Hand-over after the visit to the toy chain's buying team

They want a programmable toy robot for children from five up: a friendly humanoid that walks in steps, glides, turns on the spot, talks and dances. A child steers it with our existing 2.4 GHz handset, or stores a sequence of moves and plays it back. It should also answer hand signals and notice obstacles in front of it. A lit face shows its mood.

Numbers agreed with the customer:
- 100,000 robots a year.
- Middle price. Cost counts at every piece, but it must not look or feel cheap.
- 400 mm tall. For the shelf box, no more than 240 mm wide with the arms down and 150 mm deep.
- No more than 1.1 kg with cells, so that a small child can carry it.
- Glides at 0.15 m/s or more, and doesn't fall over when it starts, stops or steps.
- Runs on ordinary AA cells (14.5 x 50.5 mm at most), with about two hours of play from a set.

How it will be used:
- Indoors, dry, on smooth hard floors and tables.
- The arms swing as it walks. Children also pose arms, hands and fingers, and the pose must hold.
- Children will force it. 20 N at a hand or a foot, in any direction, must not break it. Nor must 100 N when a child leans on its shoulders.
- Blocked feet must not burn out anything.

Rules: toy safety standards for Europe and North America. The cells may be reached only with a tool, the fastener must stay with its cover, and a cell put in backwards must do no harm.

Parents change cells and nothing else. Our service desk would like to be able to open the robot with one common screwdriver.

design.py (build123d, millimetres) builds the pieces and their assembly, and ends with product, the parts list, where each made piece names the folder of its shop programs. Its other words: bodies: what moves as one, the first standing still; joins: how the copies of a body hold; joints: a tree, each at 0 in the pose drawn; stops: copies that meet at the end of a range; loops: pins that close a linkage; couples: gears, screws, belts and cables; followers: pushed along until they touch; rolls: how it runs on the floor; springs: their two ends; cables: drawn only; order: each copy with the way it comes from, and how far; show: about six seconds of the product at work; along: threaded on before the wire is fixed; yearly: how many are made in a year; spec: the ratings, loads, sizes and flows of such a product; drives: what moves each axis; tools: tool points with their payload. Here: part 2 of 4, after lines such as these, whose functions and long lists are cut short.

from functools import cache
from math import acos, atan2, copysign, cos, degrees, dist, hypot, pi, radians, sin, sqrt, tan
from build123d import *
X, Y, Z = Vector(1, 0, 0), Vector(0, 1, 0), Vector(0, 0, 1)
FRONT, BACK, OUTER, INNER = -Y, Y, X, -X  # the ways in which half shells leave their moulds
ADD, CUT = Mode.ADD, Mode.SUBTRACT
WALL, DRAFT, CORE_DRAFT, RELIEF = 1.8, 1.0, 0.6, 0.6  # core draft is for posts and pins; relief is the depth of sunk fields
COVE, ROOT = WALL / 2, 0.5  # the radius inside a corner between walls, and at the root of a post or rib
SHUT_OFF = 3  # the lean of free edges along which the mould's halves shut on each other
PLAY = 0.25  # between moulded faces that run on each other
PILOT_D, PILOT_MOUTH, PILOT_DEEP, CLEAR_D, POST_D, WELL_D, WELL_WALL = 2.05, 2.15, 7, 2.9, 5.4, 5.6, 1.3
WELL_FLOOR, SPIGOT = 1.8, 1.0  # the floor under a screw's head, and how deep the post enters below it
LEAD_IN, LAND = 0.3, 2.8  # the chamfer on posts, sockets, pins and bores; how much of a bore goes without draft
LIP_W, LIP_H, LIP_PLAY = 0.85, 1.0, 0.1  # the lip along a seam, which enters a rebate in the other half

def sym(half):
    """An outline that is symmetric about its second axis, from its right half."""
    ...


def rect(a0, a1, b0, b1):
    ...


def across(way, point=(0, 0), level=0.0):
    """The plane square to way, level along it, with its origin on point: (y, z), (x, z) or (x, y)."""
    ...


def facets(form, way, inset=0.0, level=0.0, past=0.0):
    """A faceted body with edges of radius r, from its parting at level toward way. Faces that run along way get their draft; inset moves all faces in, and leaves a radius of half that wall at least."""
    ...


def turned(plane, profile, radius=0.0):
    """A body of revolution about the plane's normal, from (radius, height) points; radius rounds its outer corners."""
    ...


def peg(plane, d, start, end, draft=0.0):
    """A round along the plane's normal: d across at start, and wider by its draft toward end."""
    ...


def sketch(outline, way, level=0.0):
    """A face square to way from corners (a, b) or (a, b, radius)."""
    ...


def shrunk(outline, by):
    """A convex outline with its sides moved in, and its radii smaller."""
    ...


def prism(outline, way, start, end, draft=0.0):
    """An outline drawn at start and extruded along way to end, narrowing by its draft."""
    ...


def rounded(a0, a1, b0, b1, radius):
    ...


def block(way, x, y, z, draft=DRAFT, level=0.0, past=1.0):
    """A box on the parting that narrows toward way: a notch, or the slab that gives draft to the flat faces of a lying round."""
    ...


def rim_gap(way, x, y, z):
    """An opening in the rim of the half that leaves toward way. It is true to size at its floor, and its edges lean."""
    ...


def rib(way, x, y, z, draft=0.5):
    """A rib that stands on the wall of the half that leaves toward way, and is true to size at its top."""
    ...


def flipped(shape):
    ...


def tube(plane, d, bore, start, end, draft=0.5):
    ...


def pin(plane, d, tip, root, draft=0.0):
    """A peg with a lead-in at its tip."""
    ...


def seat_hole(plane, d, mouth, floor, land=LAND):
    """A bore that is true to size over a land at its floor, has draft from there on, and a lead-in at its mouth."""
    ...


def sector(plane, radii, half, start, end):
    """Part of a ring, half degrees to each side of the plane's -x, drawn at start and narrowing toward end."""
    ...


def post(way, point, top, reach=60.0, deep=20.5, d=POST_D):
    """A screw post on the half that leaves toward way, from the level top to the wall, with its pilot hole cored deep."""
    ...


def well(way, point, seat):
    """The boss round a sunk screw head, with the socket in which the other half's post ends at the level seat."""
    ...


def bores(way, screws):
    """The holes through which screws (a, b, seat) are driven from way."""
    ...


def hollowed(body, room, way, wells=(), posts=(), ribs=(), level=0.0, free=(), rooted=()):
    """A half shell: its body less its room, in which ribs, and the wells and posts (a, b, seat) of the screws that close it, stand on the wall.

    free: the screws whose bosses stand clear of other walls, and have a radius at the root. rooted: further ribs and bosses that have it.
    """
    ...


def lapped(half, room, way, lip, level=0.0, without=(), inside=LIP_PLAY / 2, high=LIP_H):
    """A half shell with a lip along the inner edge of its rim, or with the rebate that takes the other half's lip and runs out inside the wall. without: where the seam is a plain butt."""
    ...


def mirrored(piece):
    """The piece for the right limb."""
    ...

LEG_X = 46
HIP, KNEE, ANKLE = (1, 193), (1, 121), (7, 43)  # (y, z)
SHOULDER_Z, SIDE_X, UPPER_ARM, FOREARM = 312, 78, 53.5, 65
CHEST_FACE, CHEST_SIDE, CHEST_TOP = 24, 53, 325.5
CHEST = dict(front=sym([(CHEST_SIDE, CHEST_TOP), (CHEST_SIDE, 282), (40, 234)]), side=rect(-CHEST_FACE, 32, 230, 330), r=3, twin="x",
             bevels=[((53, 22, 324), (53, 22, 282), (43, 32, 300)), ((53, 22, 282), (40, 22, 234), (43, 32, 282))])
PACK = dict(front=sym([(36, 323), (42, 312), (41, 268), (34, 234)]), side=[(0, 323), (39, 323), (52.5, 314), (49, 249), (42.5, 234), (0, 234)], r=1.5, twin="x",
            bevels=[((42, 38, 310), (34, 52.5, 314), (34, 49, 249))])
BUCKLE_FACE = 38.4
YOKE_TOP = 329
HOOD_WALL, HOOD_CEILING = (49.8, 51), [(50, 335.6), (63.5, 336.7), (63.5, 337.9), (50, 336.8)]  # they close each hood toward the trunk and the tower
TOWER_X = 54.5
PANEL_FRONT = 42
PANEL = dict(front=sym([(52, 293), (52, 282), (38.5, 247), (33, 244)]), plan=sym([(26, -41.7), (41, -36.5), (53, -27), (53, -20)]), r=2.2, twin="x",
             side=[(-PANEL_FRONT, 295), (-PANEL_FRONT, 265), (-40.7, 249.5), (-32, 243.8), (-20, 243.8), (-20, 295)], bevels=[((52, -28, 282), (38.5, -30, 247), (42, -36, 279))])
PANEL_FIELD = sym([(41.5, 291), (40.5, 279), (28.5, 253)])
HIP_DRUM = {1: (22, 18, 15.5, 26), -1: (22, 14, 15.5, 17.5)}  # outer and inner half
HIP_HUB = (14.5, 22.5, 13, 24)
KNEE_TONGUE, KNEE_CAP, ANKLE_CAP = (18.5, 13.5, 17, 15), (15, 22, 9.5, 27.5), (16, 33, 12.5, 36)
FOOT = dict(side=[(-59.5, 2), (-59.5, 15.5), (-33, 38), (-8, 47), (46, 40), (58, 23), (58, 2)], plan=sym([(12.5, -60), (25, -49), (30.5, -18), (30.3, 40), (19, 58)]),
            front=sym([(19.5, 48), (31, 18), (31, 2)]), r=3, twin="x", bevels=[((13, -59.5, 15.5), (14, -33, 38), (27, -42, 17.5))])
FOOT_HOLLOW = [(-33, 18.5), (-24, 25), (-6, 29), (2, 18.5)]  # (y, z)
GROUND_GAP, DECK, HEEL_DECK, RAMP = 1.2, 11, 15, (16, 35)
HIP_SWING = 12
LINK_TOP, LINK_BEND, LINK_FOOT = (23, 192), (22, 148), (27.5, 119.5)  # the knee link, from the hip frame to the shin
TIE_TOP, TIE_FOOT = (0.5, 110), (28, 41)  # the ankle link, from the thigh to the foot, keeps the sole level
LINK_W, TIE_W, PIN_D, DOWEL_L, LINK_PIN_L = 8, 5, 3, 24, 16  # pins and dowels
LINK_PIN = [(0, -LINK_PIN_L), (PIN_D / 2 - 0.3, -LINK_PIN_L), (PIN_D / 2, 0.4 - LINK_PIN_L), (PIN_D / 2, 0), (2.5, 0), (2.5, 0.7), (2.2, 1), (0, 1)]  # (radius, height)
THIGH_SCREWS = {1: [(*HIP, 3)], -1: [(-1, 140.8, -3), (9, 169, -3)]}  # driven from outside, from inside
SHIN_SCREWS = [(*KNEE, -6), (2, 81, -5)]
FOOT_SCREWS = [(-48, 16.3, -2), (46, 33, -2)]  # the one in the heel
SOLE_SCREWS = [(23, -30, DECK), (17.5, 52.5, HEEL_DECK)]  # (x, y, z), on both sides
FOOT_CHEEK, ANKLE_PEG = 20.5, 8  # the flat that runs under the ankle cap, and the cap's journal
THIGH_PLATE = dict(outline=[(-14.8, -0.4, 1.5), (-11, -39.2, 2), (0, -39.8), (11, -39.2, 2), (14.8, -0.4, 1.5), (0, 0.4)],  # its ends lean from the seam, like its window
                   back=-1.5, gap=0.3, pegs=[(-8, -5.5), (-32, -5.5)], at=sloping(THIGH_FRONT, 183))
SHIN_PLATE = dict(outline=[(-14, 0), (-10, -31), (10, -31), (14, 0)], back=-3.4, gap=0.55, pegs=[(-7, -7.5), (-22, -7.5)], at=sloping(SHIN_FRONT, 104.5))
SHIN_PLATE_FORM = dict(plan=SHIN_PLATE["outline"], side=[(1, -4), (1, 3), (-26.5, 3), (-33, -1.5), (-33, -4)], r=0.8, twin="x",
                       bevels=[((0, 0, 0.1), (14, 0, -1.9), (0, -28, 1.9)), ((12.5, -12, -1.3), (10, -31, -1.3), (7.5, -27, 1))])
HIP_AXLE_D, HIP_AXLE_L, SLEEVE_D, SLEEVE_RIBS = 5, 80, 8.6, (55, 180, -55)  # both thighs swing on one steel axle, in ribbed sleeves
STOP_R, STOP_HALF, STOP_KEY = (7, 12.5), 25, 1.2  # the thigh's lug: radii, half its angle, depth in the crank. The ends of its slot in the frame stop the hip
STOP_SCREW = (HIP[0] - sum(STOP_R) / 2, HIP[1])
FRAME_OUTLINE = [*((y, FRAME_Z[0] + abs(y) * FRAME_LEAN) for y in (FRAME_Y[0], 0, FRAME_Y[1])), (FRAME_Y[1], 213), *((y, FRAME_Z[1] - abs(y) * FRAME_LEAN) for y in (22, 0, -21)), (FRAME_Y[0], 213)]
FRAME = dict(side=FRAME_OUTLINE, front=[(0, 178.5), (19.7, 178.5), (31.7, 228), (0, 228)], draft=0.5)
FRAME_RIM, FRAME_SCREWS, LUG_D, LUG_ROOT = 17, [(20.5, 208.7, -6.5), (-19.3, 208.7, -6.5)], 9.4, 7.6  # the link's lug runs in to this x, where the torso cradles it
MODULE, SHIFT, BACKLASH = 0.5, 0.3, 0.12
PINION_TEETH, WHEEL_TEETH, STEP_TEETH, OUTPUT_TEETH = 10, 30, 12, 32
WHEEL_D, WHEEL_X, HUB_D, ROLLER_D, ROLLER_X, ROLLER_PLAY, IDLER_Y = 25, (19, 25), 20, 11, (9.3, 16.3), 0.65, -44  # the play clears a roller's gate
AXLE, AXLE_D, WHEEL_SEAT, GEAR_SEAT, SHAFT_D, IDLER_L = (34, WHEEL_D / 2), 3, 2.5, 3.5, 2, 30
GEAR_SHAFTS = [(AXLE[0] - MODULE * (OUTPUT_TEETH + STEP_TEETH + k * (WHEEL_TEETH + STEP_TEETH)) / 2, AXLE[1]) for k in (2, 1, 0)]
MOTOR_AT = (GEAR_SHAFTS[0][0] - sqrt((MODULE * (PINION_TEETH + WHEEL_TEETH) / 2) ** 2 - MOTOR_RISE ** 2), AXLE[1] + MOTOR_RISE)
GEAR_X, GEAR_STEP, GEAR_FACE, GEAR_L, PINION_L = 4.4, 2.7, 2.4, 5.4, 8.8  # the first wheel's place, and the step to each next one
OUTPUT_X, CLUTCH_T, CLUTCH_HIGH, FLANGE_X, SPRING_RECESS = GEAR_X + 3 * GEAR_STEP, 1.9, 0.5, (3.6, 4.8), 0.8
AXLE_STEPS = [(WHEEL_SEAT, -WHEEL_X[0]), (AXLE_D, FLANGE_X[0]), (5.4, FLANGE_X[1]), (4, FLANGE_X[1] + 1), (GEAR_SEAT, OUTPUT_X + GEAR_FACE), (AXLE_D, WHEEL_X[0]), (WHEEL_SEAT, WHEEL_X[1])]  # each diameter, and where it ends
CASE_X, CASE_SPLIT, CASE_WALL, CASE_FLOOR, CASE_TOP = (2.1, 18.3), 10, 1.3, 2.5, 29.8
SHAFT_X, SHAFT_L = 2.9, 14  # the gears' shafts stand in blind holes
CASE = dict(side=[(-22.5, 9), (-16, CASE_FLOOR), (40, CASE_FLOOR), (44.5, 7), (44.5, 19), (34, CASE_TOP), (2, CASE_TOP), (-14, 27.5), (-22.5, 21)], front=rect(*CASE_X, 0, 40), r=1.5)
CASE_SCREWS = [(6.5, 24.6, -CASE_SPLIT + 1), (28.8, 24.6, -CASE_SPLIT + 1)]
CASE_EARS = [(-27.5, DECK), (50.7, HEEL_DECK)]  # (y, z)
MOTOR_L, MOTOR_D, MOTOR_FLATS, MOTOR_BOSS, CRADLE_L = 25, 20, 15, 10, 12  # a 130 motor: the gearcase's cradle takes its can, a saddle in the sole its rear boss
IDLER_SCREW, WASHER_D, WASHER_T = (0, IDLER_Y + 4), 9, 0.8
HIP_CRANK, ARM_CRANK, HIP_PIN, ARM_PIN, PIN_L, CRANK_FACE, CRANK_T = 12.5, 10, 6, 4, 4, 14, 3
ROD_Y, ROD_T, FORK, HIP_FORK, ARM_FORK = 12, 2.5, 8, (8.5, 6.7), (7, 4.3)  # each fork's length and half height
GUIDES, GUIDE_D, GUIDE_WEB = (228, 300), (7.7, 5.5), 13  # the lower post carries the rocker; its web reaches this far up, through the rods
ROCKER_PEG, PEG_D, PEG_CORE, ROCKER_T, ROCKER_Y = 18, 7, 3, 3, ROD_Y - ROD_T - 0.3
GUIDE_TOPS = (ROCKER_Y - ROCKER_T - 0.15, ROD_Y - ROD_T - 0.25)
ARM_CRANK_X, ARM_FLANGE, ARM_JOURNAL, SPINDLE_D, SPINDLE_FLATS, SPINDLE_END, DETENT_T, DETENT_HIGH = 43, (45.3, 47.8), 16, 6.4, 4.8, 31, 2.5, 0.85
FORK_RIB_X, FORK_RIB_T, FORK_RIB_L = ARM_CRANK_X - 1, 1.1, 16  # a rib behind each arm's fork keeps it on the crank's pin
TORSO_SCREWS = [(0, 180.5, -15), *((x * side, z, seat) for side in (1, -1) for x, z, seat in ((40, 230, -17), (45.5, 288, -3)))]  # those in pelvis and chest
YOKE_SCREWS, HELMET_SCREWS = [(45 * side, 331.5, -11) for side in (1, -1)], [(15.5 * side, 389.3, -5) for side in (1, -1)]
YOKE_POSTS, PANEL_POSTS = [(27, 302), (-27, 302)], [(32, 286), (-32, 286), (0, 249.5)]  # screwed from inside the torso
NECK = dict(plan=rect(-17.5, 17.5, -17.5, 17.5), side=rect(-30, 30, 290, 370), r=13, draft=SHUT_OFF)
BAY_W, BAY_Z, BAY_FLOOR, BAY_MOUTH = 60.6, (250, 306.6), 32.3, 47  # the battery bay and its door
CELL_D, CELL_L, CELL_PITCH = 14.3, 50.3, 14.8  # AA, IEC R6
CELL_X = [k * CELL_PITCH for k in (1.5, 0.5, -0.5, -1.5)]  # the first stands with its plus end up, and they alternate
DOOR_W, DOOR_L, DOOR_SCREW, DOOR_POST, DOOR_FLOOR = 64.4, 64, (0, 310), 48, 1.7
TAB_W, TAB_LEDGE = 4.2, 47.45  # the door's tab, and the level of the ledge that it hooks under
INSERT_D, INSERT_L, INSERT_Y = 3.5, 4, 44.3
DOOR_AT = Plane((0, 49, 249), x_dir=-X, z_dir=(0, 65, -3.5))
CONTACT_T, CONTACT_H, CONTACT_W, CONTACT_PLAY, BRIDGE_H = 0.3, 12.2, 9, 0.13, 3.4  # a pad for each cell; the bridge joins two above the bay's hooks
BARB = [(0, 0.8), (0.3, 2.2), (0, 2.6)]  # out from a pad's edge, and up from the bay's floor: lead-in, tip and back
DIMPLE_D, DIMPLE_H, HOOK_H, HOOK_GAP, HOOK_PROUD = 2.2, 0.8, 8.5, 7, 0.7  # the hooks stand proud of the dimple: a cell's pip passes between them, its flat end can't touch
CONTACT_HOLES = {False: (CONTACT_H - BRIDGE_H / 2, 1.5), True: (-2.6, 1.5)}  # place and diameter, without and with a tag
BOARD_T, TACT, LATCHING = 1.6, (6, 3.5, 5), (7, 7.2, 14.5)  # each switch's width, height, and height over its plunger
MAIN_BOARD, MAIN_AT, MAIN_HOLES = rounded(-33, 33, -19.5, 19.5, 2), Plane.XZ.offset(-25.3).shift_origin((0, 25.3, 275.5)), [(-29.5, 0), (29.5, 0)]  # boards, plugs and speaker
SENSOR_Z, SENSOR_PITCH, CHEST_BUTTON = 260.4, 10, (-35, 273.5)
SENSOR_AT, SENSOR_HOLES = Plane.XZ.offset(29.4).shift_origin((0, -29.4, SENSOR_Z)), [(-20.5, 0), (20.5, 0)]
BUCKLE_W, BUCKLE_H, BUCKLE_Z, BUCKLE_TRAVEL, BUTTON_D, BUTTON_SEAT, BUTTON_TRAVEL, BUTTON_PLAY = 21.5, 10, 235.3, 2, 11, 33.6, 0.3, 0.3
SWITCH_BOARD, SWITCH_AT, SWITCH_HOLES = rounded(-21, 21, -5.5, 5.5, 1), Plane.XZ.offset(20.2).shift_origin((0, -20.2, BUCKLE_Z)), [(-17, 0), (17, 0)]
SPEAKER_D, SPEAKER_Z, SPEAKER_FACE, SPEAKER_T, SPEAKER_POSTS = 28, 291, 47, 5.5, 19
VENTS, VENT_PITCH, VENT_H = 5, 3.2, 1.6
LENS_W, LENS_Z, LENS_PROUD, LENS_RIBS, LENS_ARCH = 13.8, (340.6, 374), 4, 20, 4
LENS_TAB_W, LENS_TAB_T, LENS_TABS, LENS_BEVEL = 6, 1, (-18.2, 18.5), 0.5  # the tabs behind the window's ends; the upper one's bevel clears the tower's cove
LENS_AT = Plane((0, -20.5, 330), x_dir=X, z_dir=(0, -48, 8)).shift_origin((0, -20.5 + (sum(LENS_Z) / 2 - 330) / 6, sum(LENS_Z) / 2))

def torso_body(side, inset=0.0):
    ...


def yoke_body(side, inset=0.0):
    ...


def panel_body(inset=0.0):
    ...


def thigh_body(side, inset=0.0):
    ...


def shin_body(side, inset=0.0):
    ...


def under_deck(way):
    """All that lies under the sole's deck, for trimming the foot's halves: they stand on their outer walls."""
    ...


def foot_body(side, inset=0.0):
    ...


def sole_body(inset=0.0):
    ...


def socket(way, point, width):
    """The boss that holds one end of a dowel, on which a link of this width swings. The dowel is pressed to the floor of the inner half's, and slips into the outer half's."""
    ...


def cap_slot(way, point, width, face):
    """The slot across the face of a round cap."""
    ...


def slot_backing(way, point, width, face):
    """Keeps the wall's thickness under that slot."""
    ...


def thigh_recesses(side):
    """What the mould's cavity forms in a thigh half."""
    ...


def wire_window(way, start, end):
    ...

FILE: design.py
def behind_plate(plate, spare):
    """The stretch of a limb's seam that its front plate covers."""
    return plate["at"].location * prism(rect(-5, 5, min(corner[1] for corner in plate["outline"]) - spare, spare), Z, -8, 5)


def plate_seat(plate, way):
    """What holds a front plate in the half that leaves toward way: the ribs behind it, which are its ledge and the inner half's pegs, and its opening."""
    outline, place, back = [corner[:2] for corner in plate["outline"]], plate["at"].location, plate["back"] - 0.15
    low = min(v for _, v in outline)
    ledge = facets(dict(plan=rect(-40, 40, low - 1.6, 1.6), side=rect(-99, 99, back - 1.3, 9), draft=-0.5), way)
    pegs = [pin(across(way, spot), 3, -2.5, 30, 0.5) for spot in plate["pegs"] if way == INNER]
    pocket = facets(dict(plan=[(x and x + copysign(0.15, x), v + (plate["gap"] if v > low / 2 else -0.3)) for x, v in outline], side=rect(-99, 99, back, 9), draft=0.5), way, past=2)
    window = facets(dict(plan=shrunk(outline, 1.5), side=rect(-99, 99, back - 2, 0), draft=0.5), way, past=2)
    return [place * rib for rib in (ledge - window, *pegs)], place * (pocket + window)


def thigh_openings(side):
    """The way out for the ankle link and the wires, that for the knee link, and in the outer half the room for this link's eye and pin."""
    way = X * side
    return [rim_gap(way, (-7, 7), (-9, 14), (95, 106.1)), rim_gap(way, (-4.5, 4.5), (15, 40), (126, 153)), *([rim_gap(way, (-5.8, 5.8), (18, 36), (182, 203))] if side > 0 else [])]


@cache
def thigh_half(side):
    way, hub = X * side, across(X * side, HIP)
    ribs, plate_opening = plate_seat(THIGH_PLATE, way)
    bearings, free = [socket(way, TIE_TOP, TIE_W), peg(across(way, KNEE), 12, KNEE_TONGUE[3] - 3, 16, DRAFT)], THIGH_SCREWS[-1][1:]
    if side > 0:
        ribs.append(slot_backing(way, HIP, 4.5, HIP_DRUM[1][3]))
        free += THIGH_SCREWS[1]
    else:
        web = rib(way, (-30, -6), (HIP[0] - 0.55, HIP[0] + 0.55), (HIP[1], HIP[1] + HIP_DRUM[-1][0]))
        ribs += [peg(hub, SLEEVE_D, PILOT_DEEP - THIGH_SCREWS[1][0][2], 30, 0.5), *(web.rotate(Axis((0, *HIP), X), angle) for angle in SLEEVE_RIBS)]
    with BuildPart() as thigh:
        add(hollowed(thigh_body(side), thigh_body(side, WALL), way, THIGH_SCREWS[side], THIGH_SCREWS[-side], ribs, free=free, rooted=bearings))
        add([*thigh_recesses(side)[len(THIGH_SCREWS[side]):], plate_opening], mode=CUT)
        add(peg(across(way, KNEE), 5.9 if side > 0 else 8.8, 10, 16), mode=CUT)  # the knee's bearing
        add(thigh_openings(side), mode=CUT)
        if side < 0:
            face, end = HIP_HUB[3], LEG_X - CRANK_FACE - CRANK_T + STOP_KEY
            add(sector(hub, STOP_R, STOP_HALF, face - 0.5, end))
            add([seat_hole(across(way, STOP_SCREW), PILOT_D - 0.05, end, end - PILOT_DEEP, land=0), wire_window(way, face - 3, face + 1)], mode=CUT)
    return lapped(thigh.part, thigh_body(side, WALL), way, lip=side > 0, without=behind_plate(THIGH_PLATE, 1.8 + side * LIP_PLAY))


def plate_lug_holes(plate):
    return [peg(across(X, spot), 3.15, -2, 40) for spot in plate["pegs"]]


def plate_lugs(plate, roots):
    """They stand on a front plate's back at the levels roots, and are threaded on the inner half's pegs."""
    return [prism(rect(-0.9, 0.9, y - 3.4, y + 3.4), -Z, -root, 3.2 - z, DRAFT) - hole for (y, z), root, hole in zip(plate["pegs"], roots, plate_lug_holes(plate))]


@cache
def make_thigh_plate():
    with BuildPart() as plate:
        add(prism(THIGH_PLATE["outline"], Z, THIGH_PLATE["back"], 0.6, DRAFT))
        chamfer(plate.edges().group_by(Axis.Z)[-1], 0.4)
        add(prism(rounded(-4.9, 4.9, -6.9, -2.1, 0.8), Z, -0.1, 1, -10), mode=CUT)
        add(plate_lugs(THIGH_PLATE, (-1.4, -1.4)))
    return plate.part


def shin_plate_body(inset=0.0):
    return facets(SHIN_PLATE_FORM, Z, inset, SHIN_PLATE["back"], past=1 if inset else 0)


@cache
def make_shin_plate():
    """Ridged like the shin: flush at the top, and proud at the bottom, where it is bevelled."""
    with BuildPart() as plate:
        add(shin_plate_body())
        add(shin_plate_body(1.4), mode=CUT)
        add(plate_lugs(SHIN_PLATE, (-0.3, 0.6)))
    return plate.part


def link(points, width, bar, eye):
    """A ribbed link of I section, square to x, with an eye at each end and bend."""
    with BuildPart() as bar_link:
        for way in (OUTER, INNER):
            for a, b in zip(points, points[1:]):
                run = Vector(b[0] - a[0], b[1] - a[1]).normalized()
                corner = lambda along, aside: (a[0] + run.X * along - run.Y * aside, a[1] + run.Y * along + run.X * aside)
                length = dist(a, b)
                add(prism([corner(0, -bar / 2), corner(length, -bar / 2), corner(length, bar / 2), corner(0, bar / 2)], way, 0, width / 2 - 0.4, DRAFT))
                count = round((length - 8) / 11)
                for k in range(count):
                    start, end = (4.6 + (length - 8) * n / count for n in (k, k + 1))
                    add(prism([corner(start, 1.5 - bar / 2), corner(end - 1.4, 1.5 - bar / 2), corner(end - 1.4, bar / 2 - 1.5), corner(start, bar / 2 - 1.5)], way, 0.8, width, -DRAFT), mode=CUT)
            add([peg(across(way, spot), eye, width / 2, 0, DRAFT) for spot in points])
        add([seat_hole(across(way, spot), PIN_D + 0.1, width / 2, 0) for spot in points for way in (OUTER, INNER)], mode=CUT)
    return bar_link.part


@cache
def make_knee_link():
    return link([LINK_TOP, LINK_BEND, LINK_FOOT], LINK_W, 6, 7)


@cache
def make_ankle_link():
    return link([TIE_TOP, TIE_FOOT], TIE_W, 5.5, 6.6)


def shin_recesses(side):
    return [cap_slot(X * side, ANKLE, 5, ANKLE_CAP[3]), *bores(INNER, SHIN_SCREWS if side < 0 else [])]


def shin_openings(side):
    """The rooms for the thigh's tongue, for the foot and for the knee link."""
    way, half = X * side, LINK_W / 2 + PLAY
    rounds = [peg(across(way, axis), 2 * radius + 1, face + PLAY, -1, SHUT_OFF) for axis, radius, face in ((KNEE, KNEE_TONGUE[0], KNEE_TONGUE[3]), (ANKLE, ANKLE_CAP[0], FOOT_CHEEK))]
    return [*rounds, rim_gap(way, (-half, half), (15, 40), (LINK_FOOT[1] - 4.2, 135))]


@cache
def shin_half(side):
    way, screws = X * side, {"wells" if side < 0 else "posts": SHIN_SCREWS}
    with BuildPart() as walls:
        add(shin_body(side))
        add(shin_openings(side), mode=CUT)
    plate_ribs, plate_opening = plate_seat(SHIN_PLATE, way)
    with BuildPart() as shin:
        add(hollowed(walls.part, shin_body(side, WALL), way, ribs=[socket(way, LINK_FOOT, LINK_W), slot_backing(way, ANKLE, 5, ANKLE_CAP[3]), *plate_ribs], free=SHIN_SCREWS, **screws))
        seat = SHIN_SCREWS[0][2]
        journal = well(way, KNEE, seat) if side < 0 else post(way, KNEE, -seat)
        add(journal.split(across(way, level=KNEE_CAP[1]), Keep.BOTTOM))  # runs on through the thigh's tongue
        add(pin(across(way, ANKLE), ANKLE_PEG, FOOT_CHEEK - 5, ANKLE_CAP[3] - 1.2, 0.5) - peg(across(way, ANKLE), 5.2, FOOT_CHEEK - 5.1, ANKLE_CAP[3], -0.5))
        add([plate_opening, *shin_recesses(side)], mode=CUT)
        if side < 0:
            add(peg(across(way, KNEE), CLEAR_D, seat - 1, seat + 3), mode=CUT)
    return lapped(shin.part, shin_body(side, WALL), way, lip=side > 0, without=behind_plate(SHIN_PLATE, 1.8 + side * LIP_PLAY), inside=0.25)


def foot_pilots(side):
    """The pilot holes for the sole's screws, which slides form."""
    return [peg(across(-Z, (x * side, y)), PILOT_D, -z - PILOT_DEEP, 20) for x, y, z in SOLE_SCREWS]


def foot_recesses(side):
    way = X * side
    return [prism(FOOT_HOLLOW, way, 23, 34, -12) - facets(FOOT, way, RELIEF), *bores(INNER, FOOT_SCREWS if side < 0 else [])]


def foot_opening(side):
    """The way in for the ankle link and the wires."""
    return rim_gap(X * side, (-6, 6), (-6, 30), (46, 60))


@cache
def foot_half(side):
    way, screws = X * side, {"wells" if side < 0 else "posts": FOOT_SCREWS}
    blocks = [rib(way, sorted((side * (x - 2.6), side * 40)), (y - 2.4, y + 2.4), (z - 3, z + PILOT_DEEP + 1.2)) - under_deck(way) for x, y, z in SOLE_SCREWS]
    with BuildPart() as foot:
        add(hollowed(foot_body(side), foot_body(side, WALL), way, ribs=[socket(way, TIE_FOOT, TIE_W), peg(across(way, ANKLE), 11.5, FOOT_CHEEK - 3, 21, DRAFT), *blocks], **screws))
        add(peg(across(way, ANKLE), ANKLE_PEG + 0.28, 15, 22), mode=CUT)  # the ankle's bearing
        add([foot_opening(side), foot_recesses(side)[0], *foot_pilots(side)], mode=CUT)
    return lapped(foot.part, foot_body(side, WALL), way, lip=side > 0)


def motor_saddle():
    """It stands close behind the motor's can, and carries the rear boss."""
    (y, z), face, half = MOTOR_AT, CASE_X[0] - MOTOR_L - 0.1, MOTOR_BOSS / 2 + 0.08
    wall = prism(rect(face - 1.6, face, y - 8.5, y + 8.5), Z, CASE_FLOOR - 0.5, z + 2, 0.5)
    ties = [prism(rect(-27.6, face - 0.8, y + side * 7 - 0.6, y + side * 7 + 0.6), Z, CASE_FLOOR - 0.5, DECK - 0.5, 0.5) for side in (1, -1)]
    return wall + ties - peg(across(X, MOTOR_AT), 2 * half, -30, 0) - prism([(y - half, z), (y + half, z), (y + half + 0.6, z + 3), (y - half - 0.6, z + 3)], X, -30, 0)

@cache
def make_sole():
    with BuildPart() as sole:
        hangers = [prism(rect(x - 0.7, x + 0.7, IDLER_Y - 5, IDLER_Y + 5), Z, 3, DECK, -DRAFT) for x in (side * (ROLLER_X[0] - ROLLER_PLAY - 0.7) for side in (1, -1))]
        posts = [peg(across(Z, IDLER_SCREW), POST_D, (ROLLER_D - SHAFT_D) / 2 - 0.1, DECK, 0.5), *(peg(across(Z, (CASE_SPLIT, y)), POST_D, z - 7.5, z, 0.5) for y, z in CASE_EARS)]
        stiffeners = [prism(rect(-40, 40, y - 0.6, y + 0.6), Z, 4, 20, -0.5) for y in (-55, -33.5, 57.5)]
        add(hollowed(sole_body(), sole_body(WALL), Z, ribs=[*hangers, *posts, *stiffeners], level=GROUND_GAP))
        add(motor_saddle())
        add(peg(across(Z, IDLER_SCREW), POST_D - 0.4, DECK + 1.2, DECK - 0.5, DRAFT))  # a collar round the screw's point
        add(prism([(IDLER_Y - 1.1, 0), (IDLER_Y + 1.1, 0), (IDLER_Y + 1.06, ROLLER_D / 2 + 1.02, 1.05), (IDLER_Y - 1.06, ROLLER_D / 2 + 1.02, 1.05)], X, -10, 10), mode=CUT)  # the idler axle's bearings
        add([peg(across(Z, spot), PILOT_D, 0, 20) for spot in (IDLER_SCREW, *((CASE_SPLIT, y) for y, _ in CASE_EARS))], mode=CUT)
        for side in (1, -1):
            add([peg(across(Z, (x * side, y)), CLEAR_D, z - 3, 20) for x, y, z in SOLE_SCREWS], mode=CUT)
            add(prism(rounded(*sorted((side * (WHEEL_X[0] - 0.7), side * (WHEEL_X[1] + 0.7))), AXLE[0] - 9, AXLE[0] + 9, 0.8), Z, 0, 4), mode=CUT)
            add(prism(rounded(*sorted((side * (ROLLER_X[0] - ROLLER_PLAY + 0.15), side * (ROLLER_X[1] + ROLLER_PLAY + 0.3))), IDLER_Y - 5.2, IDLER_Y + 5.2, 0.8), Z, DECK - 2.5, DECK + 1), mode=CUT)
    return sole.part


@cache
def frame_body(inset=0.0):
    with BuildPart() as body:
        add(facets(dict(FRAME, r=COVE) if inset else FRAME, OUTER, inset, FRAME_RIM, past=2 if inset else 0))
        add(peg(across(OUTER, HIP), 2 * (HIP_HUB[0] + 0.5 + inset), LEG_X - HIP_HUB[3] - PLAY - inset, 40, DRAFT), mode=CUT)
    return body.solid()


def frame_holes(side):
    """The hole that cores the link's lug; the slot whose ends stop the thigh; and the axle's bore, a press fit on the left."""
    hip, face, back = across(OUTER, HIP), LEG_X - HIP_HUB[3], CRANK_FACE + CRANK_T
    slot = sector(hip, (STOP_R[0] - 0.3, STOP_R[1] + 0.3), STOP_HALF + HIP_SWING + 0.1, face + 0.5, back)
    return peg(across(OUTER, LINK_TOP), LUG_D - 4.6, 33.5, LUG_ROOT - 1, 0.5), slot, seat_hole(hip, HIP_AXLE_D + (-0.04 if side > 0 else 0.1), back + PLAY, face)


def hip_frame(side):
    """A side plate of the hip frame, which carries a thigh and its knee link. The left one takes the screws' heads."""
    closing = [well(OUTER, (y, z), seat) if side > 0 else post(OUTER, (y, z), -seat) for y, z, seat in FRAME_SCREWS]
    inside = facets(dict(FRAME, side=rect(-40, 40, 170, 230)), OUTER, WALL - 0.2, -10)
    lug = across(OUTER, LINK_TOP)
    back = CRANK_FACE + CRANK_T + PLAY  # the crank runs on the axle's boss and on the slot's rim
    bosses = [peg(across(OUTER, HIP), 2 * HIP_AXLE_D, back, 30, DRAFT), sector(across(OUTER, HIP), (3, HIP_HUB[0]), STOP_HALF + HIP_SWING + 16, 25, back)]
    if side > 0:  # fills the corners behind the wells
        bosses += [prism(rect(*sorted((y, y * 1.3)), z, z + 9), OUTER, FRAME_RIM, 40, -CORE_DRAFT) for y, z, _ in FRAME_SCREWS]
    with BuildPart() as frame:
        add(hollowed(frame_body(), frame_body(WALL), OUTER, ribs=bosses, level=FRAME_RIM))
        add([boss & inside for boss in closing])
        for y, z, seat in FRAME_SCREWS if side > 0 else ():
            add([*bores(OUTER, [(y, z, seat)]), peg(across(OUTER, (y, z)), CLEAR_D, seat - 0.5, seat + WELL_FLOOR + 0.5)], mode=CUT)
        add([peg(lug, LUG_D, FRAME_RIM, end, -0.5) for end in (LEG_X - LINK_W / 2 - PLAY, LUG_ROOT)])
        add(prism(rect(-17, 17, 181.3, 184.3), OUTER, FRAME_RIM, 18.5))  # hooks behind the wall of the pelvis
        add([seat_hole(lug, PIN_D - 0.04, LEG_X - LINK_W / 2 - PLAY, 33.5, land=6), *frame_holes(side), wire_window(OUTER, 16, 23)], mode=CUT)
    return frame.part


def make_hip_frame_left():
    return hip_frame(1)


def make_hip_frame_right():
    return mirrored(hip_frame(-1))


@cache
def make_hip_crank():
    """It swings on the hip's axle, keyed and screwed to the thigh's lug; its pin, on +x, works a pushrod."""
    spot = across(Z, (HIP_CRANK, 0))
    with BuildPart() as crank:
        with BuildSketch():
            with Locations([(-9.3, 2.8), (-9.3, -2.8)]):
                Circle(4.8)
            with Locations((HIP_CRANK, 0)):
                Circle(HIP_PIN / 2 + 1.2)
            make_hull()
        extrude(amount=CRANK_T)
        add(pin(spot, HIP_PIN, -PIN_L, 1))
        add(sector(Plane.XY, (STOP_R[0] - 0.1, STOP_R[1] + 0.1), STOP_HALF + 0.1, CRANK_T + 0.01, CRANK_T - STOP_KEY), mode=CUT)
        add([seat_hole(Plane.XY, HIP_AXLE_D + 0.1, 0, CRANK_T), peg(across(Z, (STOP_SCREW[0] - HIP[0], 0)), CLEAR_D, -1, CRANK_T), peg(spot, 2.2, -2.5, 5)], mode=CUT)
    return crank.part


def make_link_pin():
    with BuildPart() as pin:
        add(turned(Plane.XY, LINK_PIN))
    return pin.part


# ---------------------------------------------------------------- foot drive
def teeth(count, shift):
    """The outline of an involute spur gear, 20 degrees, with a tooth on +x."""
    pitch = MODULE * count / 2
    base, tip, root = pitch * cos(radians(20)), pitch + MODULE * (1 + shift), pitch - MODULE * (1.25 - shift)
    involute = lambda r: tan(acos(min(base / r, 1))) - acos(min(base / r, 1))
    half = lambda r: (MODULE * (pi / 2 + 2 * shift * tan(radians(20))) - BACKLASH / 2) / (2 * pitch) + involute(pitch) - involute(r)
    spot = lambda r, angle: Vector(r * cos(angle), r * sin(angle))
    edges, flank = [], (root, (max(root, base) + tip) / 2, tip)
    for k in range(count):
        turn = 2 * pi * k / count
        edges += [Edge.make_three_point_arc(*(spot(r, turn - half(r)) for r in flank)), Edge.make_line(spot(tip, turn - half(tip)), spot(tip, turn + half(tip))),
                  Edge.make_three_point_arc(*(spot(r, turn + half(r)) for r in flank[::-1])), Edge.make_line(spot(root, turn + half(root)), spot(root, turn + 2 * pi / count - half(root)))]
    return Face(Wire(edges))


def ridges(count, radii, high, level, way):
    """Radial ridges of 90 degrees that stand toward way on the face at level: the teeth of a slip clutch, or their notches."""
    ridge = prism([(-high - 0.2, level - 0.2 * way), (high + 0.2, level - 0.2 * way), (0, level + high * way)], X, *radii)
    return [ridge.rotate(Axis.Z, 360 * k / count) for k in range(count)]


def make_motor_pinion():
    """A light press fit, which doesn't split it; the knurl on the motor's shaft drives it."""
    with BuildPart() as pinion:
        extrude(teeth(PINION_TEETH, SHIFT), GEAR_STEP + 0.2)
        add(peg(Plane.XY, 3.8, PINION_L, 1, DRAFT))
        add(turned(Plane.XY, [(0, 0), (SHAFT_D / 2 + 0.2, 0), (SHAFT_D / 2 - 0.02, 0.5), (SHAFT_D / 2 - 0.02, PINION_L - 1.1), (0, PINION_L - 1.1)]), mode=CUT)
    return pinion.part


@cache
def make_step_gear():
    with BuildPart() as gear:
        extrude(teeth(WHEEL_TEETH, -SHIFT), GEAR_STEP - CLUTCH_HIGH - 0.2)  # the output gear lifts beside the last one
        extrude(teeth(STEP_TEETH, SHIFT), GEAR_L)
        add(peg(Plane.XY, SHAFT_D + 0.1, -1, 7), mode=CUT)
    return gear.part


def spring_recess():
    """It centres the clutch spring on the output gear."""
    return seat_hole(Plane.XY, SPRINGS["clutch"]["outer"] + 0.15, 0, SPRING_RECESS)


@cache
def make_output_gear():
    with BuildPart() as gear:
        extrude(teeth(OUTPUT_TEETH, -SHIFT), GEAR_FACE)
        add([peg(Plane.XY, GEAR_SEAT + 0.1, -1, 4), spring_recess(), *ridges(8, (3, 5.1), CLUTCH_HIGH + 0.05, GEAR_FACE, -1)], mode=CUT)
    return gear.part


def make_clutch_disc():
    """Fast on the axle; the spring presses the output gear's notches on its teeth."""
    with BuildPart() as disc:
        add([peg(Plane.XY, 10.6, 0, CLUTCH_T), *ridges(4, (3.2, 4.9), CLUTCH_HIGH, 0, -1)])
        add(turned(Plane.XY, [(0, 0), (AXLE_D / 2 + 0.1, 0), (AXLE_D / 2 - 0.02, 0.3), (AXLE_D / 2 - 0.02, CLUTCH_T), (0, CLUTCH_T)]), mode=CUT)
    return disc.part


def axle_profile():
    """(radius, height) along the drive axle. Each hub is pressed to a shoulder over its own knurl only; the flange and its spigot seat the clutch spring."""
    end, tip = WHEEL_X[1], WHEEL_SEAT / 2
    shoulders = [(d / 2, x) for (before, x), (after, _) in zip(AXLE_STEPS, AXLE_STEPS[1:]) for d in (before, after)]
    return [(0, -end), (tip - LEAD_IN, -end), (tip, LEAD_IN - end), *shoulders, (tip, end - LEAD_IN), (tip - LEAD_IN, end), (0, end)]


def make_drive_axle():
    with BuildPart() as axle:
        add(turned(Plane.XY, axle_profile()))
    return axle.part


@cache
def make_wheel():
    wide = WHEEL_X[1] - WHEEL_X[0]
    with BuildPart() as wheel:
        add(turned(Plane.XY, [(WHEEL_SEAT / 2 + 0.12, 0), (HUB_D / 2 + 0.85, 0), (HUB_D / 2 + 0.8, 1), (HUB_D / 2 + 0.05, 1), (HUB_D / 2 - 0.05, wide), (HUB_D / 2 - 1.3, wide), (HUB_D / 2 - 1.5, 1.5),
                              (3.1, 1.5), (2.9, wide), (WHEEL_SEAT / 2 - 0.02, wide), (WHEEL_SEAT / 2 - 0.02, 0.4)]))
    return wheel.part


def make_tyre():
    with BuildPart() as tyre:
        add(tube(Plane.XY, WHEEL_D, HUB_D - 0.6, 1, WHEEL_X[1] - WHEEL_X[0], 0))
        chamfer(tyre.edges().filter_by(GeomType.CIRCLE).group_by(SortBy.RADIUS)[-1], 0.5)
    return tyre.part


def make_roller():
    wide, floor = ROLLER_X[1] - ROLLER_X[0], IDLER_L / 2 - ROLLER_X[0]  # it is pressed on until the axle meets this floor
    with BuildPart() as roller:
        add(turned(Plane.XY, [(SHAFT_D / 2 + 0.3, 0), (ROLLER_D / 2 - 0.5, 0), (ROLLER_D / 2, 0.5), (ROLLER_D / 2 - 0.07, wide), (ROLLER_D / 2 - 1.3, wide), (ROLLER_D / 2 - 1.5, 1.6),
                              (2.4, 1.6), (2.2, wide), (0, wide), (0, floor), (SHAFT_D / 2 - 0.02, floor), (SHAFT_D / 2 - 0.02, 0.3)]))
    return roller.part


@cache
def case_body(side, inset=0.0):
    way, level = X * side, CASE_SPLIT * side
    with BuildPart() as body:
        add(facets(CASE, way, inset, level, past=2 if inset else 0))
        for y, z in CASE_EARS if not inset else ():
            add(block(way, (CASE_SPLIT - 4.5, CASE_SPLIT + 4.5), sorted((y + copysign(3.5, y), y - copysign(7.5, y))), (z, z + WALL), 0.5, level, past=0))
    return body.solid()


def case_half(side):
    way, level = X * side, CASE_SPLIT * side
    faces = [side * (GEAR_X + k * GEAR_STEP + (GEAR_L + 0.1 if side > 0 else -0.1)) for k in range(3)]
    bosses = [peg(across(way, spot), 4.2, face, level + 9, DRAFT) for spot, face in zip(GEAR_SHAFTS, faces)]
    floor, seat = (SHAFT_X + SHAFT_L + 0.2, SHAFT_D + 0.12) if side > 0 else (-SHAFT_X, SHAFT_D - 0.03)
    with BuildPart() as case:
        add(hollowed(case_body(side), case_body(side, CASE_WALL), way, level=level, free=CASE_SCREWS if side > 0 else (), rooted=bosses, **{"wells" if side < 0 else "posts": CASE_SCREWS}))
        add([turned(across(way, spot), [(0, floor), (seat / 2, floor), (seat / 2, floor - 2.5), (seat / 2 + 0.08, floor - 9), (0, floor - 9)]) for spot in GEAR_SHAFTS], mode=CUT)
        add([peg(across(Z, (CASE_SPLIT, y)), CLEAR_D, z - 1, z + 3) for y, z in CASE_EARS], mode=CUT)
    return case.part


def axle_core():
    """The hole that cores the axle's sleeve from inside."""
    return peg(across(X, AXLE), AXLE_D + 0.1, -15, 5, 0.7)


def can(spare, start, end, draft):
    """The section of the motor's can, this much wider all round at start, and narrowing toward end."""
    (y, z), half = MOTOR_AT, MOTOR_FLATS / 2 + spare
    return peg(across(X, MOTOR_AT), MOTOR_D + 2 * spare, start, end, -draft) & prism(rect(y - half, y + half, z - 20, z + 20), X, start, end, draft)


@cache
def make_gearcase():
    floor = CASE_X[0]
    with BuildPart() as case:
        add(case_half(-1))
        add(peg(across(X, AXLE), 5.8, 0.4 - WHEEL_X[0], floor + 0.5, DRAFT))  # carries the axle out to the far wheel
        fillet(case.edges(Select.NEW), CASE_WALL / 2)
        add(can(CASE_WALL + 0.05, floor + 0.7, floor - CRADLE_L, 0.5))
        fillet(case.edges(Select.NEW).filter_by_position(Axis.Z, MOTOR_AT[1] - 1, MOTOR_AT[1] + 1), CASE_WALL / 2)  # along the cradle's flats
        add(can(0.16, floor - CRADLE_L, floor, 0.5), mode=CUT)
        fillet(case.edges(Select.LAST).filter_by_position(Axis.X, floor - 0.01, floor + 0.01), CASE_WALL / 2)
        add(can(0.16 + LEAD_IN, floor - CRADLE_L, floor - CRADLE_L + 1, 25), mode=CUT)
        add([peg(across(X, AXLE), AXLE_D + 0.1, -20, -15), axle_core(), peg(across(X, MOTOR_AT), 6.06, 0, 5)], mode=CUT)
    return case.part


@cache
def make_gearcase_cover():
    with BuildPart() as cover:
        add(case_half(1))
        add(peg(across(X, AXLE), AXLE_D + 0.1, 15, 20), mode=CUT)
    return cover.part


# ---------------------------------------------------------------- trunk
def pelvis_rib(side, x):
    """A rib beside the hip frame; those behind cradle its lugs."""
    return rib(Y * side, x, sorted((side * 19.5, side * 50)), (165 if side > 0 else 186, 201.5))


def torso_ribs(side):
    """What both halves of the torso carry: the shoulders' bearings, and the ribs that centre the hip frame."""
    way = Y * side
    bearing = [rib(way, (ARM_FLANGE[1] + PLAY, 56), sorted((0, side * 50)), (z - 0.55, z + 0.55)) for z in (SHOULDER_Z - 6.5, SHOULDER_Z, SHOULDER_Z + 6.5)]
    ribs = [*bearing, pelvis_rib(side, (FRAME_RIM - 1.5, FRAME_RIM - 0.25))]
    return [*ribs, *map(flipped, ribs)]


def torso_openings(side):
    way = Y * side
    window = facets(dict(side=shrunk(FRAME_OUTLINE, -0.2), front=rect(17.5, 40, 170, 230), draft=0.5), way, past=1)
    if side > 0:
        (y, z), half = LINK_TOP, LUG_D / 2 + 0.1
        window += [peg(across(X, LINK_TOP), 2 * half, LUG_ROOT - 0.5, 40), prism([(18, z - half - 0.1), (y, z - half), (y, z + half), (18, z + half + 0.1)], X, LUG_ROOT - 0.5, 40)]
    wires = block(way, (31, 36), (-2.5, 2.5), (320, 330), SHUT_OFF)
    neck = facets(NECK, way, -0.12, past=1) & block(way, (-30, 30), (-30, 30), (322, 330))
    shoulder = peg(across(X, (0, SHOULDER_Z)), ARM_JOURNAL + 0.3, 45, 58)
    return [neck, *(shape for cut in (window, wires, shoulder) for shape in (cut, flipped(cut)))]


def make_torso_front():
    posts = [post(FRONT, (x, BUCKLE_Z), -SWITCH_AT.origin.Y + BOARD_T) for x, _ in SWITCH_HOLES]
    with BuildPart() as torso:
        add(hollowed(torso_body(-1), torso_body(-1, WALL), FRONT, posts=TORSO_SCREWS, ribs=posts, free=TORSO_SCREWS[1:], rooted=torso_ribs(-1)))
        add(peg(across(FRONT, CHEST_BUTTON), 2.6, -SENSOR_AT.origin.Y - 0.15, CHEST_FACE - 0.5, DRAFT))  # backs the gesture switch
        fillet(torso.edges(Select.NEW), ROOT)
        add(torso_openings(-1), mode=CUT)
        add(prism(shrunk(rounded(-BUCKLE_W / 2, BUCKLE_W / 2, BUCKLE_Z - BUCKLE_H / 2, BUCKLE_Z + BUCKLE_H / 2, 2), -0.2), FRONT, BUCKLE_FACE - 3, BUCKLE_FACE + 1), mode=CUT)
        add([peg(across(FRONT, spot), CLEAR_D, CHEST_FACE - 3, CHEST_FACE + 1) for spot in (*PANEL_POSTS, *YOKE_POSTS)], mode=CUT)
        add(prism(rounded(-21, 21, 256, 284, 4), FRONT, CHEST_FACE - 3, CHEST_FACE + 1), mode=CUT)  # passes the plugs of sensor board and speaker
    return lapped(torso.part, torso_body(-1, WALL), FRONT, lip=True)


def contact_places():
    """Each battery contact's middle (x), the end of the bay that it lies against, and whether it is an end contact, with a tag."""
    return [(x * CELL_PITCH, end, tag) for x, end, tag in ((1, 0, False), (-1, 0, False), (0, 1, False), (1.5, 1, True), (-1.5, 1, True))]


def bay_hooks():
    """The hooks behind which the contacts slide. The two in front of the door tab's slot are joined by a web, which closes it."""
    edge, slot, proud = CONTACT_W / 2 + 0.1, CONTACT_T + 2 * CONTACT_PLAY + 0.1, CONTACT_PLAY + CONTACT_T + DIMPLE_H + HOOK_PROUD
    hook = [(edge, -0.4), (edge + 1.3, -0.4), (edge + 1.3, proud), (HOOK_GAP / 2, proud), (HOOK_GAP / 2, slot), (edge, slot)]
    hooks = [prism([(x + way * a, wall + inward * b) for a, b in hook], BACK, BAY_FLOOR - 0.5, BAY_FLOOR + HOOK_H, 0.5) for x in CELL_X for wall, inward in zip(BAY_Z, (1, -1)) for way in (1, -1)]
    half = CELL_PITCH / 2 - edge
    return [*hooks, prism(rect(-half, half, BAY_Z[0] - 0.4, BAY_Z[0] + proud), BACK, BAY_FLOOR - 0.5, BAY_FLOOR + CONTACT_H, 0.5)]


def tab_slot():
    """It takes the door's tab. Where it opens into the bay, over that web, its face leans."""
    half, mouth = TAB_W / 2 + 0.35, Plane((0, TAB_LEDGE, BAY_Z[0] + 0.02), z_dir=Z + BACK * tan(radians(SHUT_OFF)))
    return block(BACK, (-half, half), (0, TAB_LEDGE), (BAY_Z[0] - 2.6, BAY_Z[0] + 0.35), 0.5, level=30).split(mouth, Keep.BOTTOM)


def torso_back_recesses():
    door = across(BACK, DOOR_SCREW)
    door_hole = peg(door, INSERT_D, INSERT_Y - INSERT_L - 0.6, 60) + peg(door, INSERT_D + 0.7, INSERT_Y, 60, DRAFT)
    return [*bores(BACK, TORSO_SCREWS), peg(across(BACK, (0, GUIDES[0])), 4.4, 18.5, 60, 0.5), door_hole]


def make_torso_back():
    rear = ROD_Y + ROD_T + 0.2
    guides = [post(BACK, (0, z), top, deep=deep, d=d - 0.1) for z, top, deep, d in zip(GUIDES, GUIDE_TOPS, (10, 20.5), GUIDE_D)]
    shoulders = [rib(BACK, x, (rear, 60), (z - 0.6, z + 0.6)) for z in GUIDES for x in ((2, 7), (-7, -2))]
    shoulders += [rib(BACK, (-0.6, 0.6), (rear, 60), (GUIDES[0] - 15, GUIDES[0] - 2)), rib(BACK, (0.1 - WALL / 2, WALL / 2 - 0.1), (ROCKER_Y + 0.15, 60), (GUIDES[0] + 2, GUIDES[0] + GUIDE_WEB))]  # webs that carry the lower post
    fork_rib = rib(BACK, (FORK_RIB_X - FORK_RIB_T / 2, FORK_RIB_X + FORK_RIB_T / 2), (ROD_Y + FORK / 2 + PLAY, 60), (SHOULDER_Z - FORK_RIB_L / 2, SHOULDER_Z + FORK_RIB_L / 2))
    level, height = MAIN_AT.origin.Y, MAIN_AT.origin.Z
    board, props = [post(BACK, (x, height + z), level, deep=4) for x, z in MAIN_HOLES], [peg(across(BACK, (0, height + z)), 2.4, level, 35, DRAFT) for z in (-17.5, 17.5)]
    cradle = pelvis_rib(1, (LUG_ROOT + 0.3, LUG_ROOT + 1.6))
    door_post = peg(across(BACK, DOOR_SCREW), 7.4, INSERT_Y - INSERT_L - 2, DOOR_POST, 0.5)
    with BuildPart() as torso:
        add(hollowed(torso_body(1), torso_body(1, WALL), BACK, wells=TORSO_SCREWS, ribs=[cradle, flipped(cradle), *shoulders, *board, door_post], free=TORSO_SCREWS[1:], rooted=[*torso_ribs(1), fork_rib, flipped(fork_rib), *guides, *props]))
        add([prism(rect(x - 0.65, x + 0.65, BAY_Z[0] + 9, BAY_Z[1] - 9), BACK, BAY_FLOOR - 0.5, BAY_FLOOR + 4.3, DRAFT) for x in (-CELL_PITCH, 0, CELL_PITCH)])  # the ribs between the cells
        fillet(torso.edges(Select.NEW), ROOT)
        pilots = [across(BACK, (x, height + z)) for x, z in MAIN_HOLES]  # the board's pilot holes run on into the corners of the bay
        add([*bay_hooks(), *(peg(spot, 4.4, BAY_FLOOR + 1.2, BAY_FLOOR - 0.5, DRAFT) for spot in pilots)])
        tag_slots = [prism(rect(x - 1.9, x + 1.9, BAY_Z[1] - 1.3, BAY_Z[1] - 0.15), BACK, 29, BAY_FLOOR + 0.1) for x, _, tag in contact_places() if tag]
        add([*(peg(spot, PILOT_D, level, level + PILOT_DEEP) for spot in pilots), *torso_openings(1), *torso_back_recesses()[-2:], tab_slot(), *tag_slots], mode=CUT)
    return lapped(torso.part, torso_body(1, WALL), BACK, lip=False)


def door_round(d, start, draft):
    """A round on the door's screw, square to the door, that begins at a face square to the screw."""
    foot = DOOR_AT.to_local_coords(Vector(0, DOOR_POST + start, DOOR_SCREW[1]))
    seat = Plane(foot, x_dir=X, z_dir=DOOR_AT.to_local_coords(DOOR_AT.origin + BACK))
    return peg(across(Z, (0, foot.Y)), d, foot.Z - 1, 1 if start else -1, draft).split(seat, Keep.TOP)


def make_battery_door():
    low = BAY_Z[0] - DOOR_AT.origin.Z + 0.15
    with BuildPart() as door:
        extrude(sketch(rounded(-DOOR_W / 2, DOOR_W / 2, low, low + DOOR_L, 1.5), Z, -WALL), WALL, taper=DRAFT)
        add(prism(rect(low - 2, low + WALL, -2 * WALL, -WALL), X, -TAB_W / 2, TAB_W / 2))  # its tab
        for x, y in (((-28, 28), 16), ((-28, 28), 44), ((6, 28), 55.9), ((-28, -6), 55.9)):  # ribs that keep the cells down
            add(prism(rect(*x, y - 0.6, y + 0.6), -Z, 1, 2.1 + y * 3.5 / 65, DRAFT))
        add(door_round(8, 0, DRAFT))
        add([door_round(WELL_D, DOOR_FLOOR, DRAFT), door_round(PILOT_D, -0.5, 0)], mode=CUT)
    return door.part


def contact_outline(tag):
    """One pad with the tag for its lead, or two pads and their bridge. A barb on each side of each pad bites into the bay's hooks."""
    edge = (CONTACT_W if tag else CONTACT_W + CELL_PITCH) / 2
    gap = edge - CONTACT_W
    inner = [(1.5, -4.5, 0.5), (1.5, 0, 0.3)] if tag else [(gap, CONTACT_H - BRIDGE_H, 0.3), *((gap - out, up) for out, up in reversed(BARB)), (gap, 0, 0.5)]
    right = [*inner, (edge, 0, 0.5), *((edge + out, up) for out, up in BARB), (edge, CONTACT_H, 0.5)]
    return [*right, *((-x, *rest) for x, *rest in reversed(right))]


def dimples(tag):
    return [(x, CELL_D / 2) for x in ((0,) if tag else (-CELL_PITCH / 2, CELL_PITCH / 2))]


def contact(tag):
    """A battery contact: a plate with a dimple for each cell, which meets its pip or centres its spring."""
    with BuildPart() as plate:
        with BuildSketch():
            add(sketch(contact_outline(tag), Z))
            with Locations((0, CONTACT_HOLES[tag][0])):
                Circle(CONTACT_HOLES[tag][1] / 2, mode=CUT)
        extrude(amount=CONTACT_T)
        for spot in dimples(tag):
            for level, mode in ((CONTACT_T, ADD), (0, CUT)):
                add(peg(across(Z, spot), DIMPLE_D, level + DIMPLE_H, level, 45), mode=mode)
    return plate.part


@cache
def make_bridge_contact():
    return contact(tag=False)


def make_end_contact():
    return contact(tag=True)


def vents():
    return [prism(rounded(-w, w, z - VENT_H / 2, z + VENT_H / 2, 0.75), FRONT, 47.5, 56, -DRAFT) for w, z in ((13 + 0.6 * k, 271.9 + VENT_PITCH * k) for k in range(VENTS))]


def panel_relief(top=293):
    """The room that the sensor panel takes behind the breastplate."""
    return facets(dict(PANEL, r=0, front=rect(-45, 45, 250, top), side=rect(-PANEL_FRONT, 0, 240, 300)), FRONT, -0.7, past=1)


def yoke_reliefs(side):
    way = Y * side
    neck = facets(NECK, way, -0.12, past=1) & block(way, (-30, 30), (-30, 30), (324, 332))
    return [neck, facets(dict(PACK, r=0), way, -0.2, past=1) if side > 0 else panel_relief()]


def hood_linings(way):
    """The walls and the ceilings inside the hoods. The lamps' wires rise behind the walls."""
    span = sorted((0, way.Y * 60))
    wall = rib(way, HOOD_WALL, span, (297, HOOD_CEILING[0][1] + 0.4)) - facets(CHEST, way, -0.25, past=1)
    ceiling = facets(dict(front=HOOD_CEILING, side=rect(*span, 330, 340), draft=-0.5), way)
    return [wall, flipped(wall)], [ceiling, flipped(ceiling)]


def arched(x, half, low, high):
    """The outline of a tower's lens, and of its window."""
    return [(x - half, low, 1.1), (x + half, low, 1.1), (x + half, high, LENS_ARCH), (x - half, high, LENS_ARCH)]


def make_yoke_front():
    ring = tube(across(FRONT, (0, SPEAKER_Z)), SPEAKER_D + 5.2, SPEAKER_D + 0.3, SPEAKER_FACE - 2.5, 56, DRAFT) + tube(across(FRONT, (0, SPEAKER_Z)), SPEAKER_D + 1, SPEAKER_D - 2, SPEAKER_FACE, 56)
    seat = [ring & rib(FRONT, (-20, 20), (-60, -40), (SPEAKER_Z - 1.5, 320)),
            *(rib(FRONT, sorted((side * a, side * b)), (-60, top - SPEAKER_FACE), (279.35, 280.45)) for side in (1, -1) for a, b, top in ((5.5, 10, 0), (9.5, 12, 2.5)))]
    clamp_posts = [post(FRONT, (x, SPEAKER_Z), SPEAKER_FACE - SPEAKER_T) for x in (SPEAKER_POSTS, -SPEAKER_POSTS)]
    posts = [*clamp_posts, *(post(FRONT, spot, CHEST_FACE) for spot in YOKE_POSTS)]
    partitions, ceilings = hood_linings(FRONT)
    with BuildPart() as walls:
        add(yoke_body(-1))
        add(yoke_reliefs(-1), mode=CUT)
    with BuildPart() as yoke:
        add(hollowed(walls.part, yoke_body(-1, WALL), FRONT, posts=YOKE_SCREWS, ribs=[*seat, *posts, *ceilings], rooted=partitions))
        add([boss.split(across(FRONT, level=SPEAKER_FACE - 2), Keep.BOTTOM) for boss in clamp_posts])  # they reach into the panel's cut-out
        add(vents(), mode=CUT)
        add([prism(arched(x, LENS_W / 2 + 0.25, LENS_Z[0] - 0.25, LENS_Z[1] + 0.25), FRONT, 8, 19.2, CORE_DRAFT) for x in (TOWER_X, -TOWER_X)], mode=CUT)
    return lapped(yoke.part, yoke_body(1, WALL), FRONT, lip=True)

def make_yoke_back():
    filler = rib(BACK, (-27.5, 27.5), (0, 40), (CHEST_TOP + 0.15, YOKE_TOP + 2))  # the saddle is thick down to the torso, as the hoods stop the arms
    behind, (partitions, ribs) = LENS_AT.offset(-WALL - 1.05), hood_linings(BACK)
    for x in (TOWER_X, -TOWER_X):
        lamp = across(BACK, (x, sum(LENS_Z) / 2))
        ribs.append(turned(lamp, [(2.95, 0), (4.1, 0), (4.5, 25), (2, 25), (2.3, 1), (2.95, 1)]) - block(BACK, (x - 1.5, x + 1.5), (-5, 9), (340, lamp.origin.Z)))  # holds the lamp
        ribs += [rib(BACK, (x - 2.5, x + 2.5), (-25, 30), (z - 0.5, z + 0.5)).split(behind, Keep.BOTTOM) for z in (LENS_Z[0] + 0.3, LENS_Z[1] - 0.9)]  # keep the lens in its window
    x, z, seat = YOKE_SCREWS[0]
    boss = well(BACK, (x, z), seat) + rib(BACK, (x + 2, HOOD_WALL[1] - 0.3), (0, 60), (z - 2.8, z + 2.8))  # a screw's well, tied to the hood's wall
    with BuildPart() as yoke:
        add(hollowed(yoke_body(1), yoke_body(1, WALL), BACK, ribs=[boss, flipped(boss), *ribs], rooted=[filler, *partitions]))
        add([*bores(BACK, YOKE_SCREWS), *(peg(across(BACK, (side * x, z)), CLEAR_D, seat - 0.5, seat + WELL_FLOOR + 0.5) for side in (1, -1)), *yoke_reliefs(1)], mode=CUT)
    return lapped(yoke.part, yoke_body(1, WALL), BACK, lip=False)


def lens_body(inset=0.0):
    half = (LENS_Z[1] - LENS_Z[0]) / 2 * LENS_AT.y_dir.Z ** -1 - 0.45
    radius = (LENS_W ** 2 / 4 + LENS_PROUD ** 2) / (2 * LENS_PROUD)
    step = 2 * half / LENS_RIBS
    ribbed = [(radius - (0.35 if k % 2 == 0 else 0), -half + step * k / 2) for k in range(-2, 2 * LENS_RIBS + 3)]
    profile = [(radius - inset, -20), (radius - inset, 20)] if inset else ribbed
    barrel = turned(Plane((0, 0, LENS_PROUD - radius), x_dir=-Z, z_dir=Y), [(0, profile[0][1]), *profile, (0, profile[-1][1])])
    return barrel & prism(shrunk(arched(0, LENS_W / 2, -half, half), inset), Z, -WALL - 1 - inset, 6, DRAFT)


@cache
def make_tower_lens():
    with BuildPart() as lens:
        extrude(sketch(rounded(-LENS_TAB_W / 2, LENS_TAB_W / 2, *LENS_TABS, 0.8), Z, -WALL - LENS_TAB_T), LENS_TAB_T)
        split(bisect_by=Plane((0, LENS_TABS[1] - LENS_BEVEL, -WALL), z_dir=Y + Z), keep=Keep.BOTTOM)
        add(lens_body())
        add(lens_body(1.45), mode=CUT)
    return lens.part


PANEL_KNOBS = [((-26.5, 258.8), 9.5), ((41.5, 284.3), 11.5), ((31.4, 270.3), 9.5), (CHEST_BUTTON, 14.6)]  # (x, z), diameter


@cache
def panel_skin():
    with BuildPart() as skin:
        add(panel_body())
        add(prism(PANEL_FIELD, FRONT, 30, 45, DRAFT) & facets(PANEL, FRONT, -0.5, CHEST_FACE))
        for spot, d in PANEL_KNOBS:
            add(peg(across(FRONT, spot), d - 1, 45, 28, 3) & facets(PANEL, FRONT, -2, CHEST_FACE))
        face = facets(PANEL, FRONT, -0.9, CHEST_FACE)
        (x, z), _ = PANEL_KNOBS[0]
        add([peg(across(FRONT, (x, z)), 12.6, 45, 28, 3) & facets(PANEL, FRONT, -1.1, CHEST_FACE), prism(rounded(x - 1.2, x + 1.2, z - 3.8, z + 3.8, 0.8), FRONT, 38, 46, 2) & facets(PANEL, FRONT, -3, CHEST_FACE)])
        add([peg(across(FRONT, spot), d - 4, 30, 46) - face for spot, d in PANEL_KNOBS[1:3]], mode=CUT)
        add([prism(rounded(x - 0.7, x + 0.7, 256, 264, 0.6), FRONT, 30, 46) - facets(PANEL, FRONT, 0.2, CHEST_FACE) for x in (22, 25)], mode=CUT)
    return skin.solid()


def speaker_notch():
    return prism(sym([(24, 296), (24, 285.5), (12, 274.5)]), FRONT, 46, 22, -SHUT_OFF)  # behind the breastplate


def make_sensor_panel():
    windows = [across(FRONT, (k * SENSOR_PITCH, SENSOR_Z)) for k in (-1, 0, 1)]
    posts = [*(post(FRONT, spot, CHEST_FACE) for spot in PANEL_POSTS), *(post(FRONT, (x, SENSOR_Z + z), BOARD_T - SENSOR_AT.origin.Y) for x, z in SENSOR_HOLES)]
    guide = peg(across(FRONT, CHEST_BUTTON), BUTTON_D + 2.8, BUTTON_SEAT, 45, DRAFT)
    screens = [rib(FRONT, (x - 0.5, x + 0.5), (-45, SENSOR_AT.origin.Y - BOARD_T - 0.2), (SENSOR_Z - 6, SENSOR_Z + 4.6)) for x in (SENSOR_PITCH / 2, -SENSOR_PITCH / 2)]  # keep the lamps' light off the receiver
    with BuildPart() as panel:
        add(hollowed(panel_skin(), panel_body(WALL), FRONT, ribs=[*posts, guide, *screens], level=CHEST_FACE))
        add([peg(window, 6.6 if window.origin.X == 0 else 6, 45, 35, 0.5) for window in windows], mode=CUT)
        add([peg(across(FRONT, CHEST_BUTTON), BUTTON_D + 0.35, 45, 30, 0.5), peg(across(FRONT, CHEST_BUTTON), BUTTON_D + 2.9, BUTTON_SEAT, 26, 0.5)], mode=CUT)
        add(speaker_notch(), mode=CUT)
    return panel.part


def make_chest_button():
    with BuildPart() as button:
        add(turned(Plane.XY, [(0, 2.4 + BUTTON_PLAY), (1.3, 2.4 + BUTTON_PLAY), (1.5, 7), (4.3, 7), (4.45, -1), (6.5, -1), (6.5, 0), (BUTTON_D / 2 + 0.05, 0), (BUTTON_D / 2 - 0.1, 7.6), (BUTTON_D / 2 - 0.7, 8.3), (0, 8.5)]))
    return button.part


def buckle_body():
    return prism(rounded(-BUCKLE_W / 2, BUCKLE_W / 2, -BUCKLE_H / 2, BUCKLE_H / 2, 2), Z, -1.2, 6, DRAFT)


def make_buckle_button():
    with BuildPart() as button:
        add(buckle_body())
        fillet(button.edges().group_by(Axis.Z)[-1], 0.6)
        extrude(sketch(rect(-BUCKLE_W / 2 - 1.8, BUCKLE_W / 2 + 1.8, -2.5, 2.5), Z, -1.2), 1.2)  # ears behind the wall
        add(prism(rounded(1.3 - BUCKLE_W / 2, BUCKLE_W / 2 - 1.3, 1.3 - BUCKLE_H / 2, BUCKLE_H / 2 - 1.3, 0.8), Z, -2, 4.5, DRAFT), mode=CUT)
        add(peg(Plane.XY, 4.8, -2.8, 5, 0.5))
        add(peg(Plane.XY, 2.46, -3, 4.5), mode=CUT)  # pressed on the switch's plunger
    return button.part


def make_speaker_clamp():
    with BuildPart() as clamp:
        with BuildSketch():
            SlotCenterToCenter(2 * SPEAKER_POSTS, 7)
            with Locations((SPEAKER_POSTS, 0), (-SPEAKER_POSTS, 0)):
                Circle(CLEAR_D / 2, mode=CUT)
        extrude(amount=WALL)
    return clamp.part
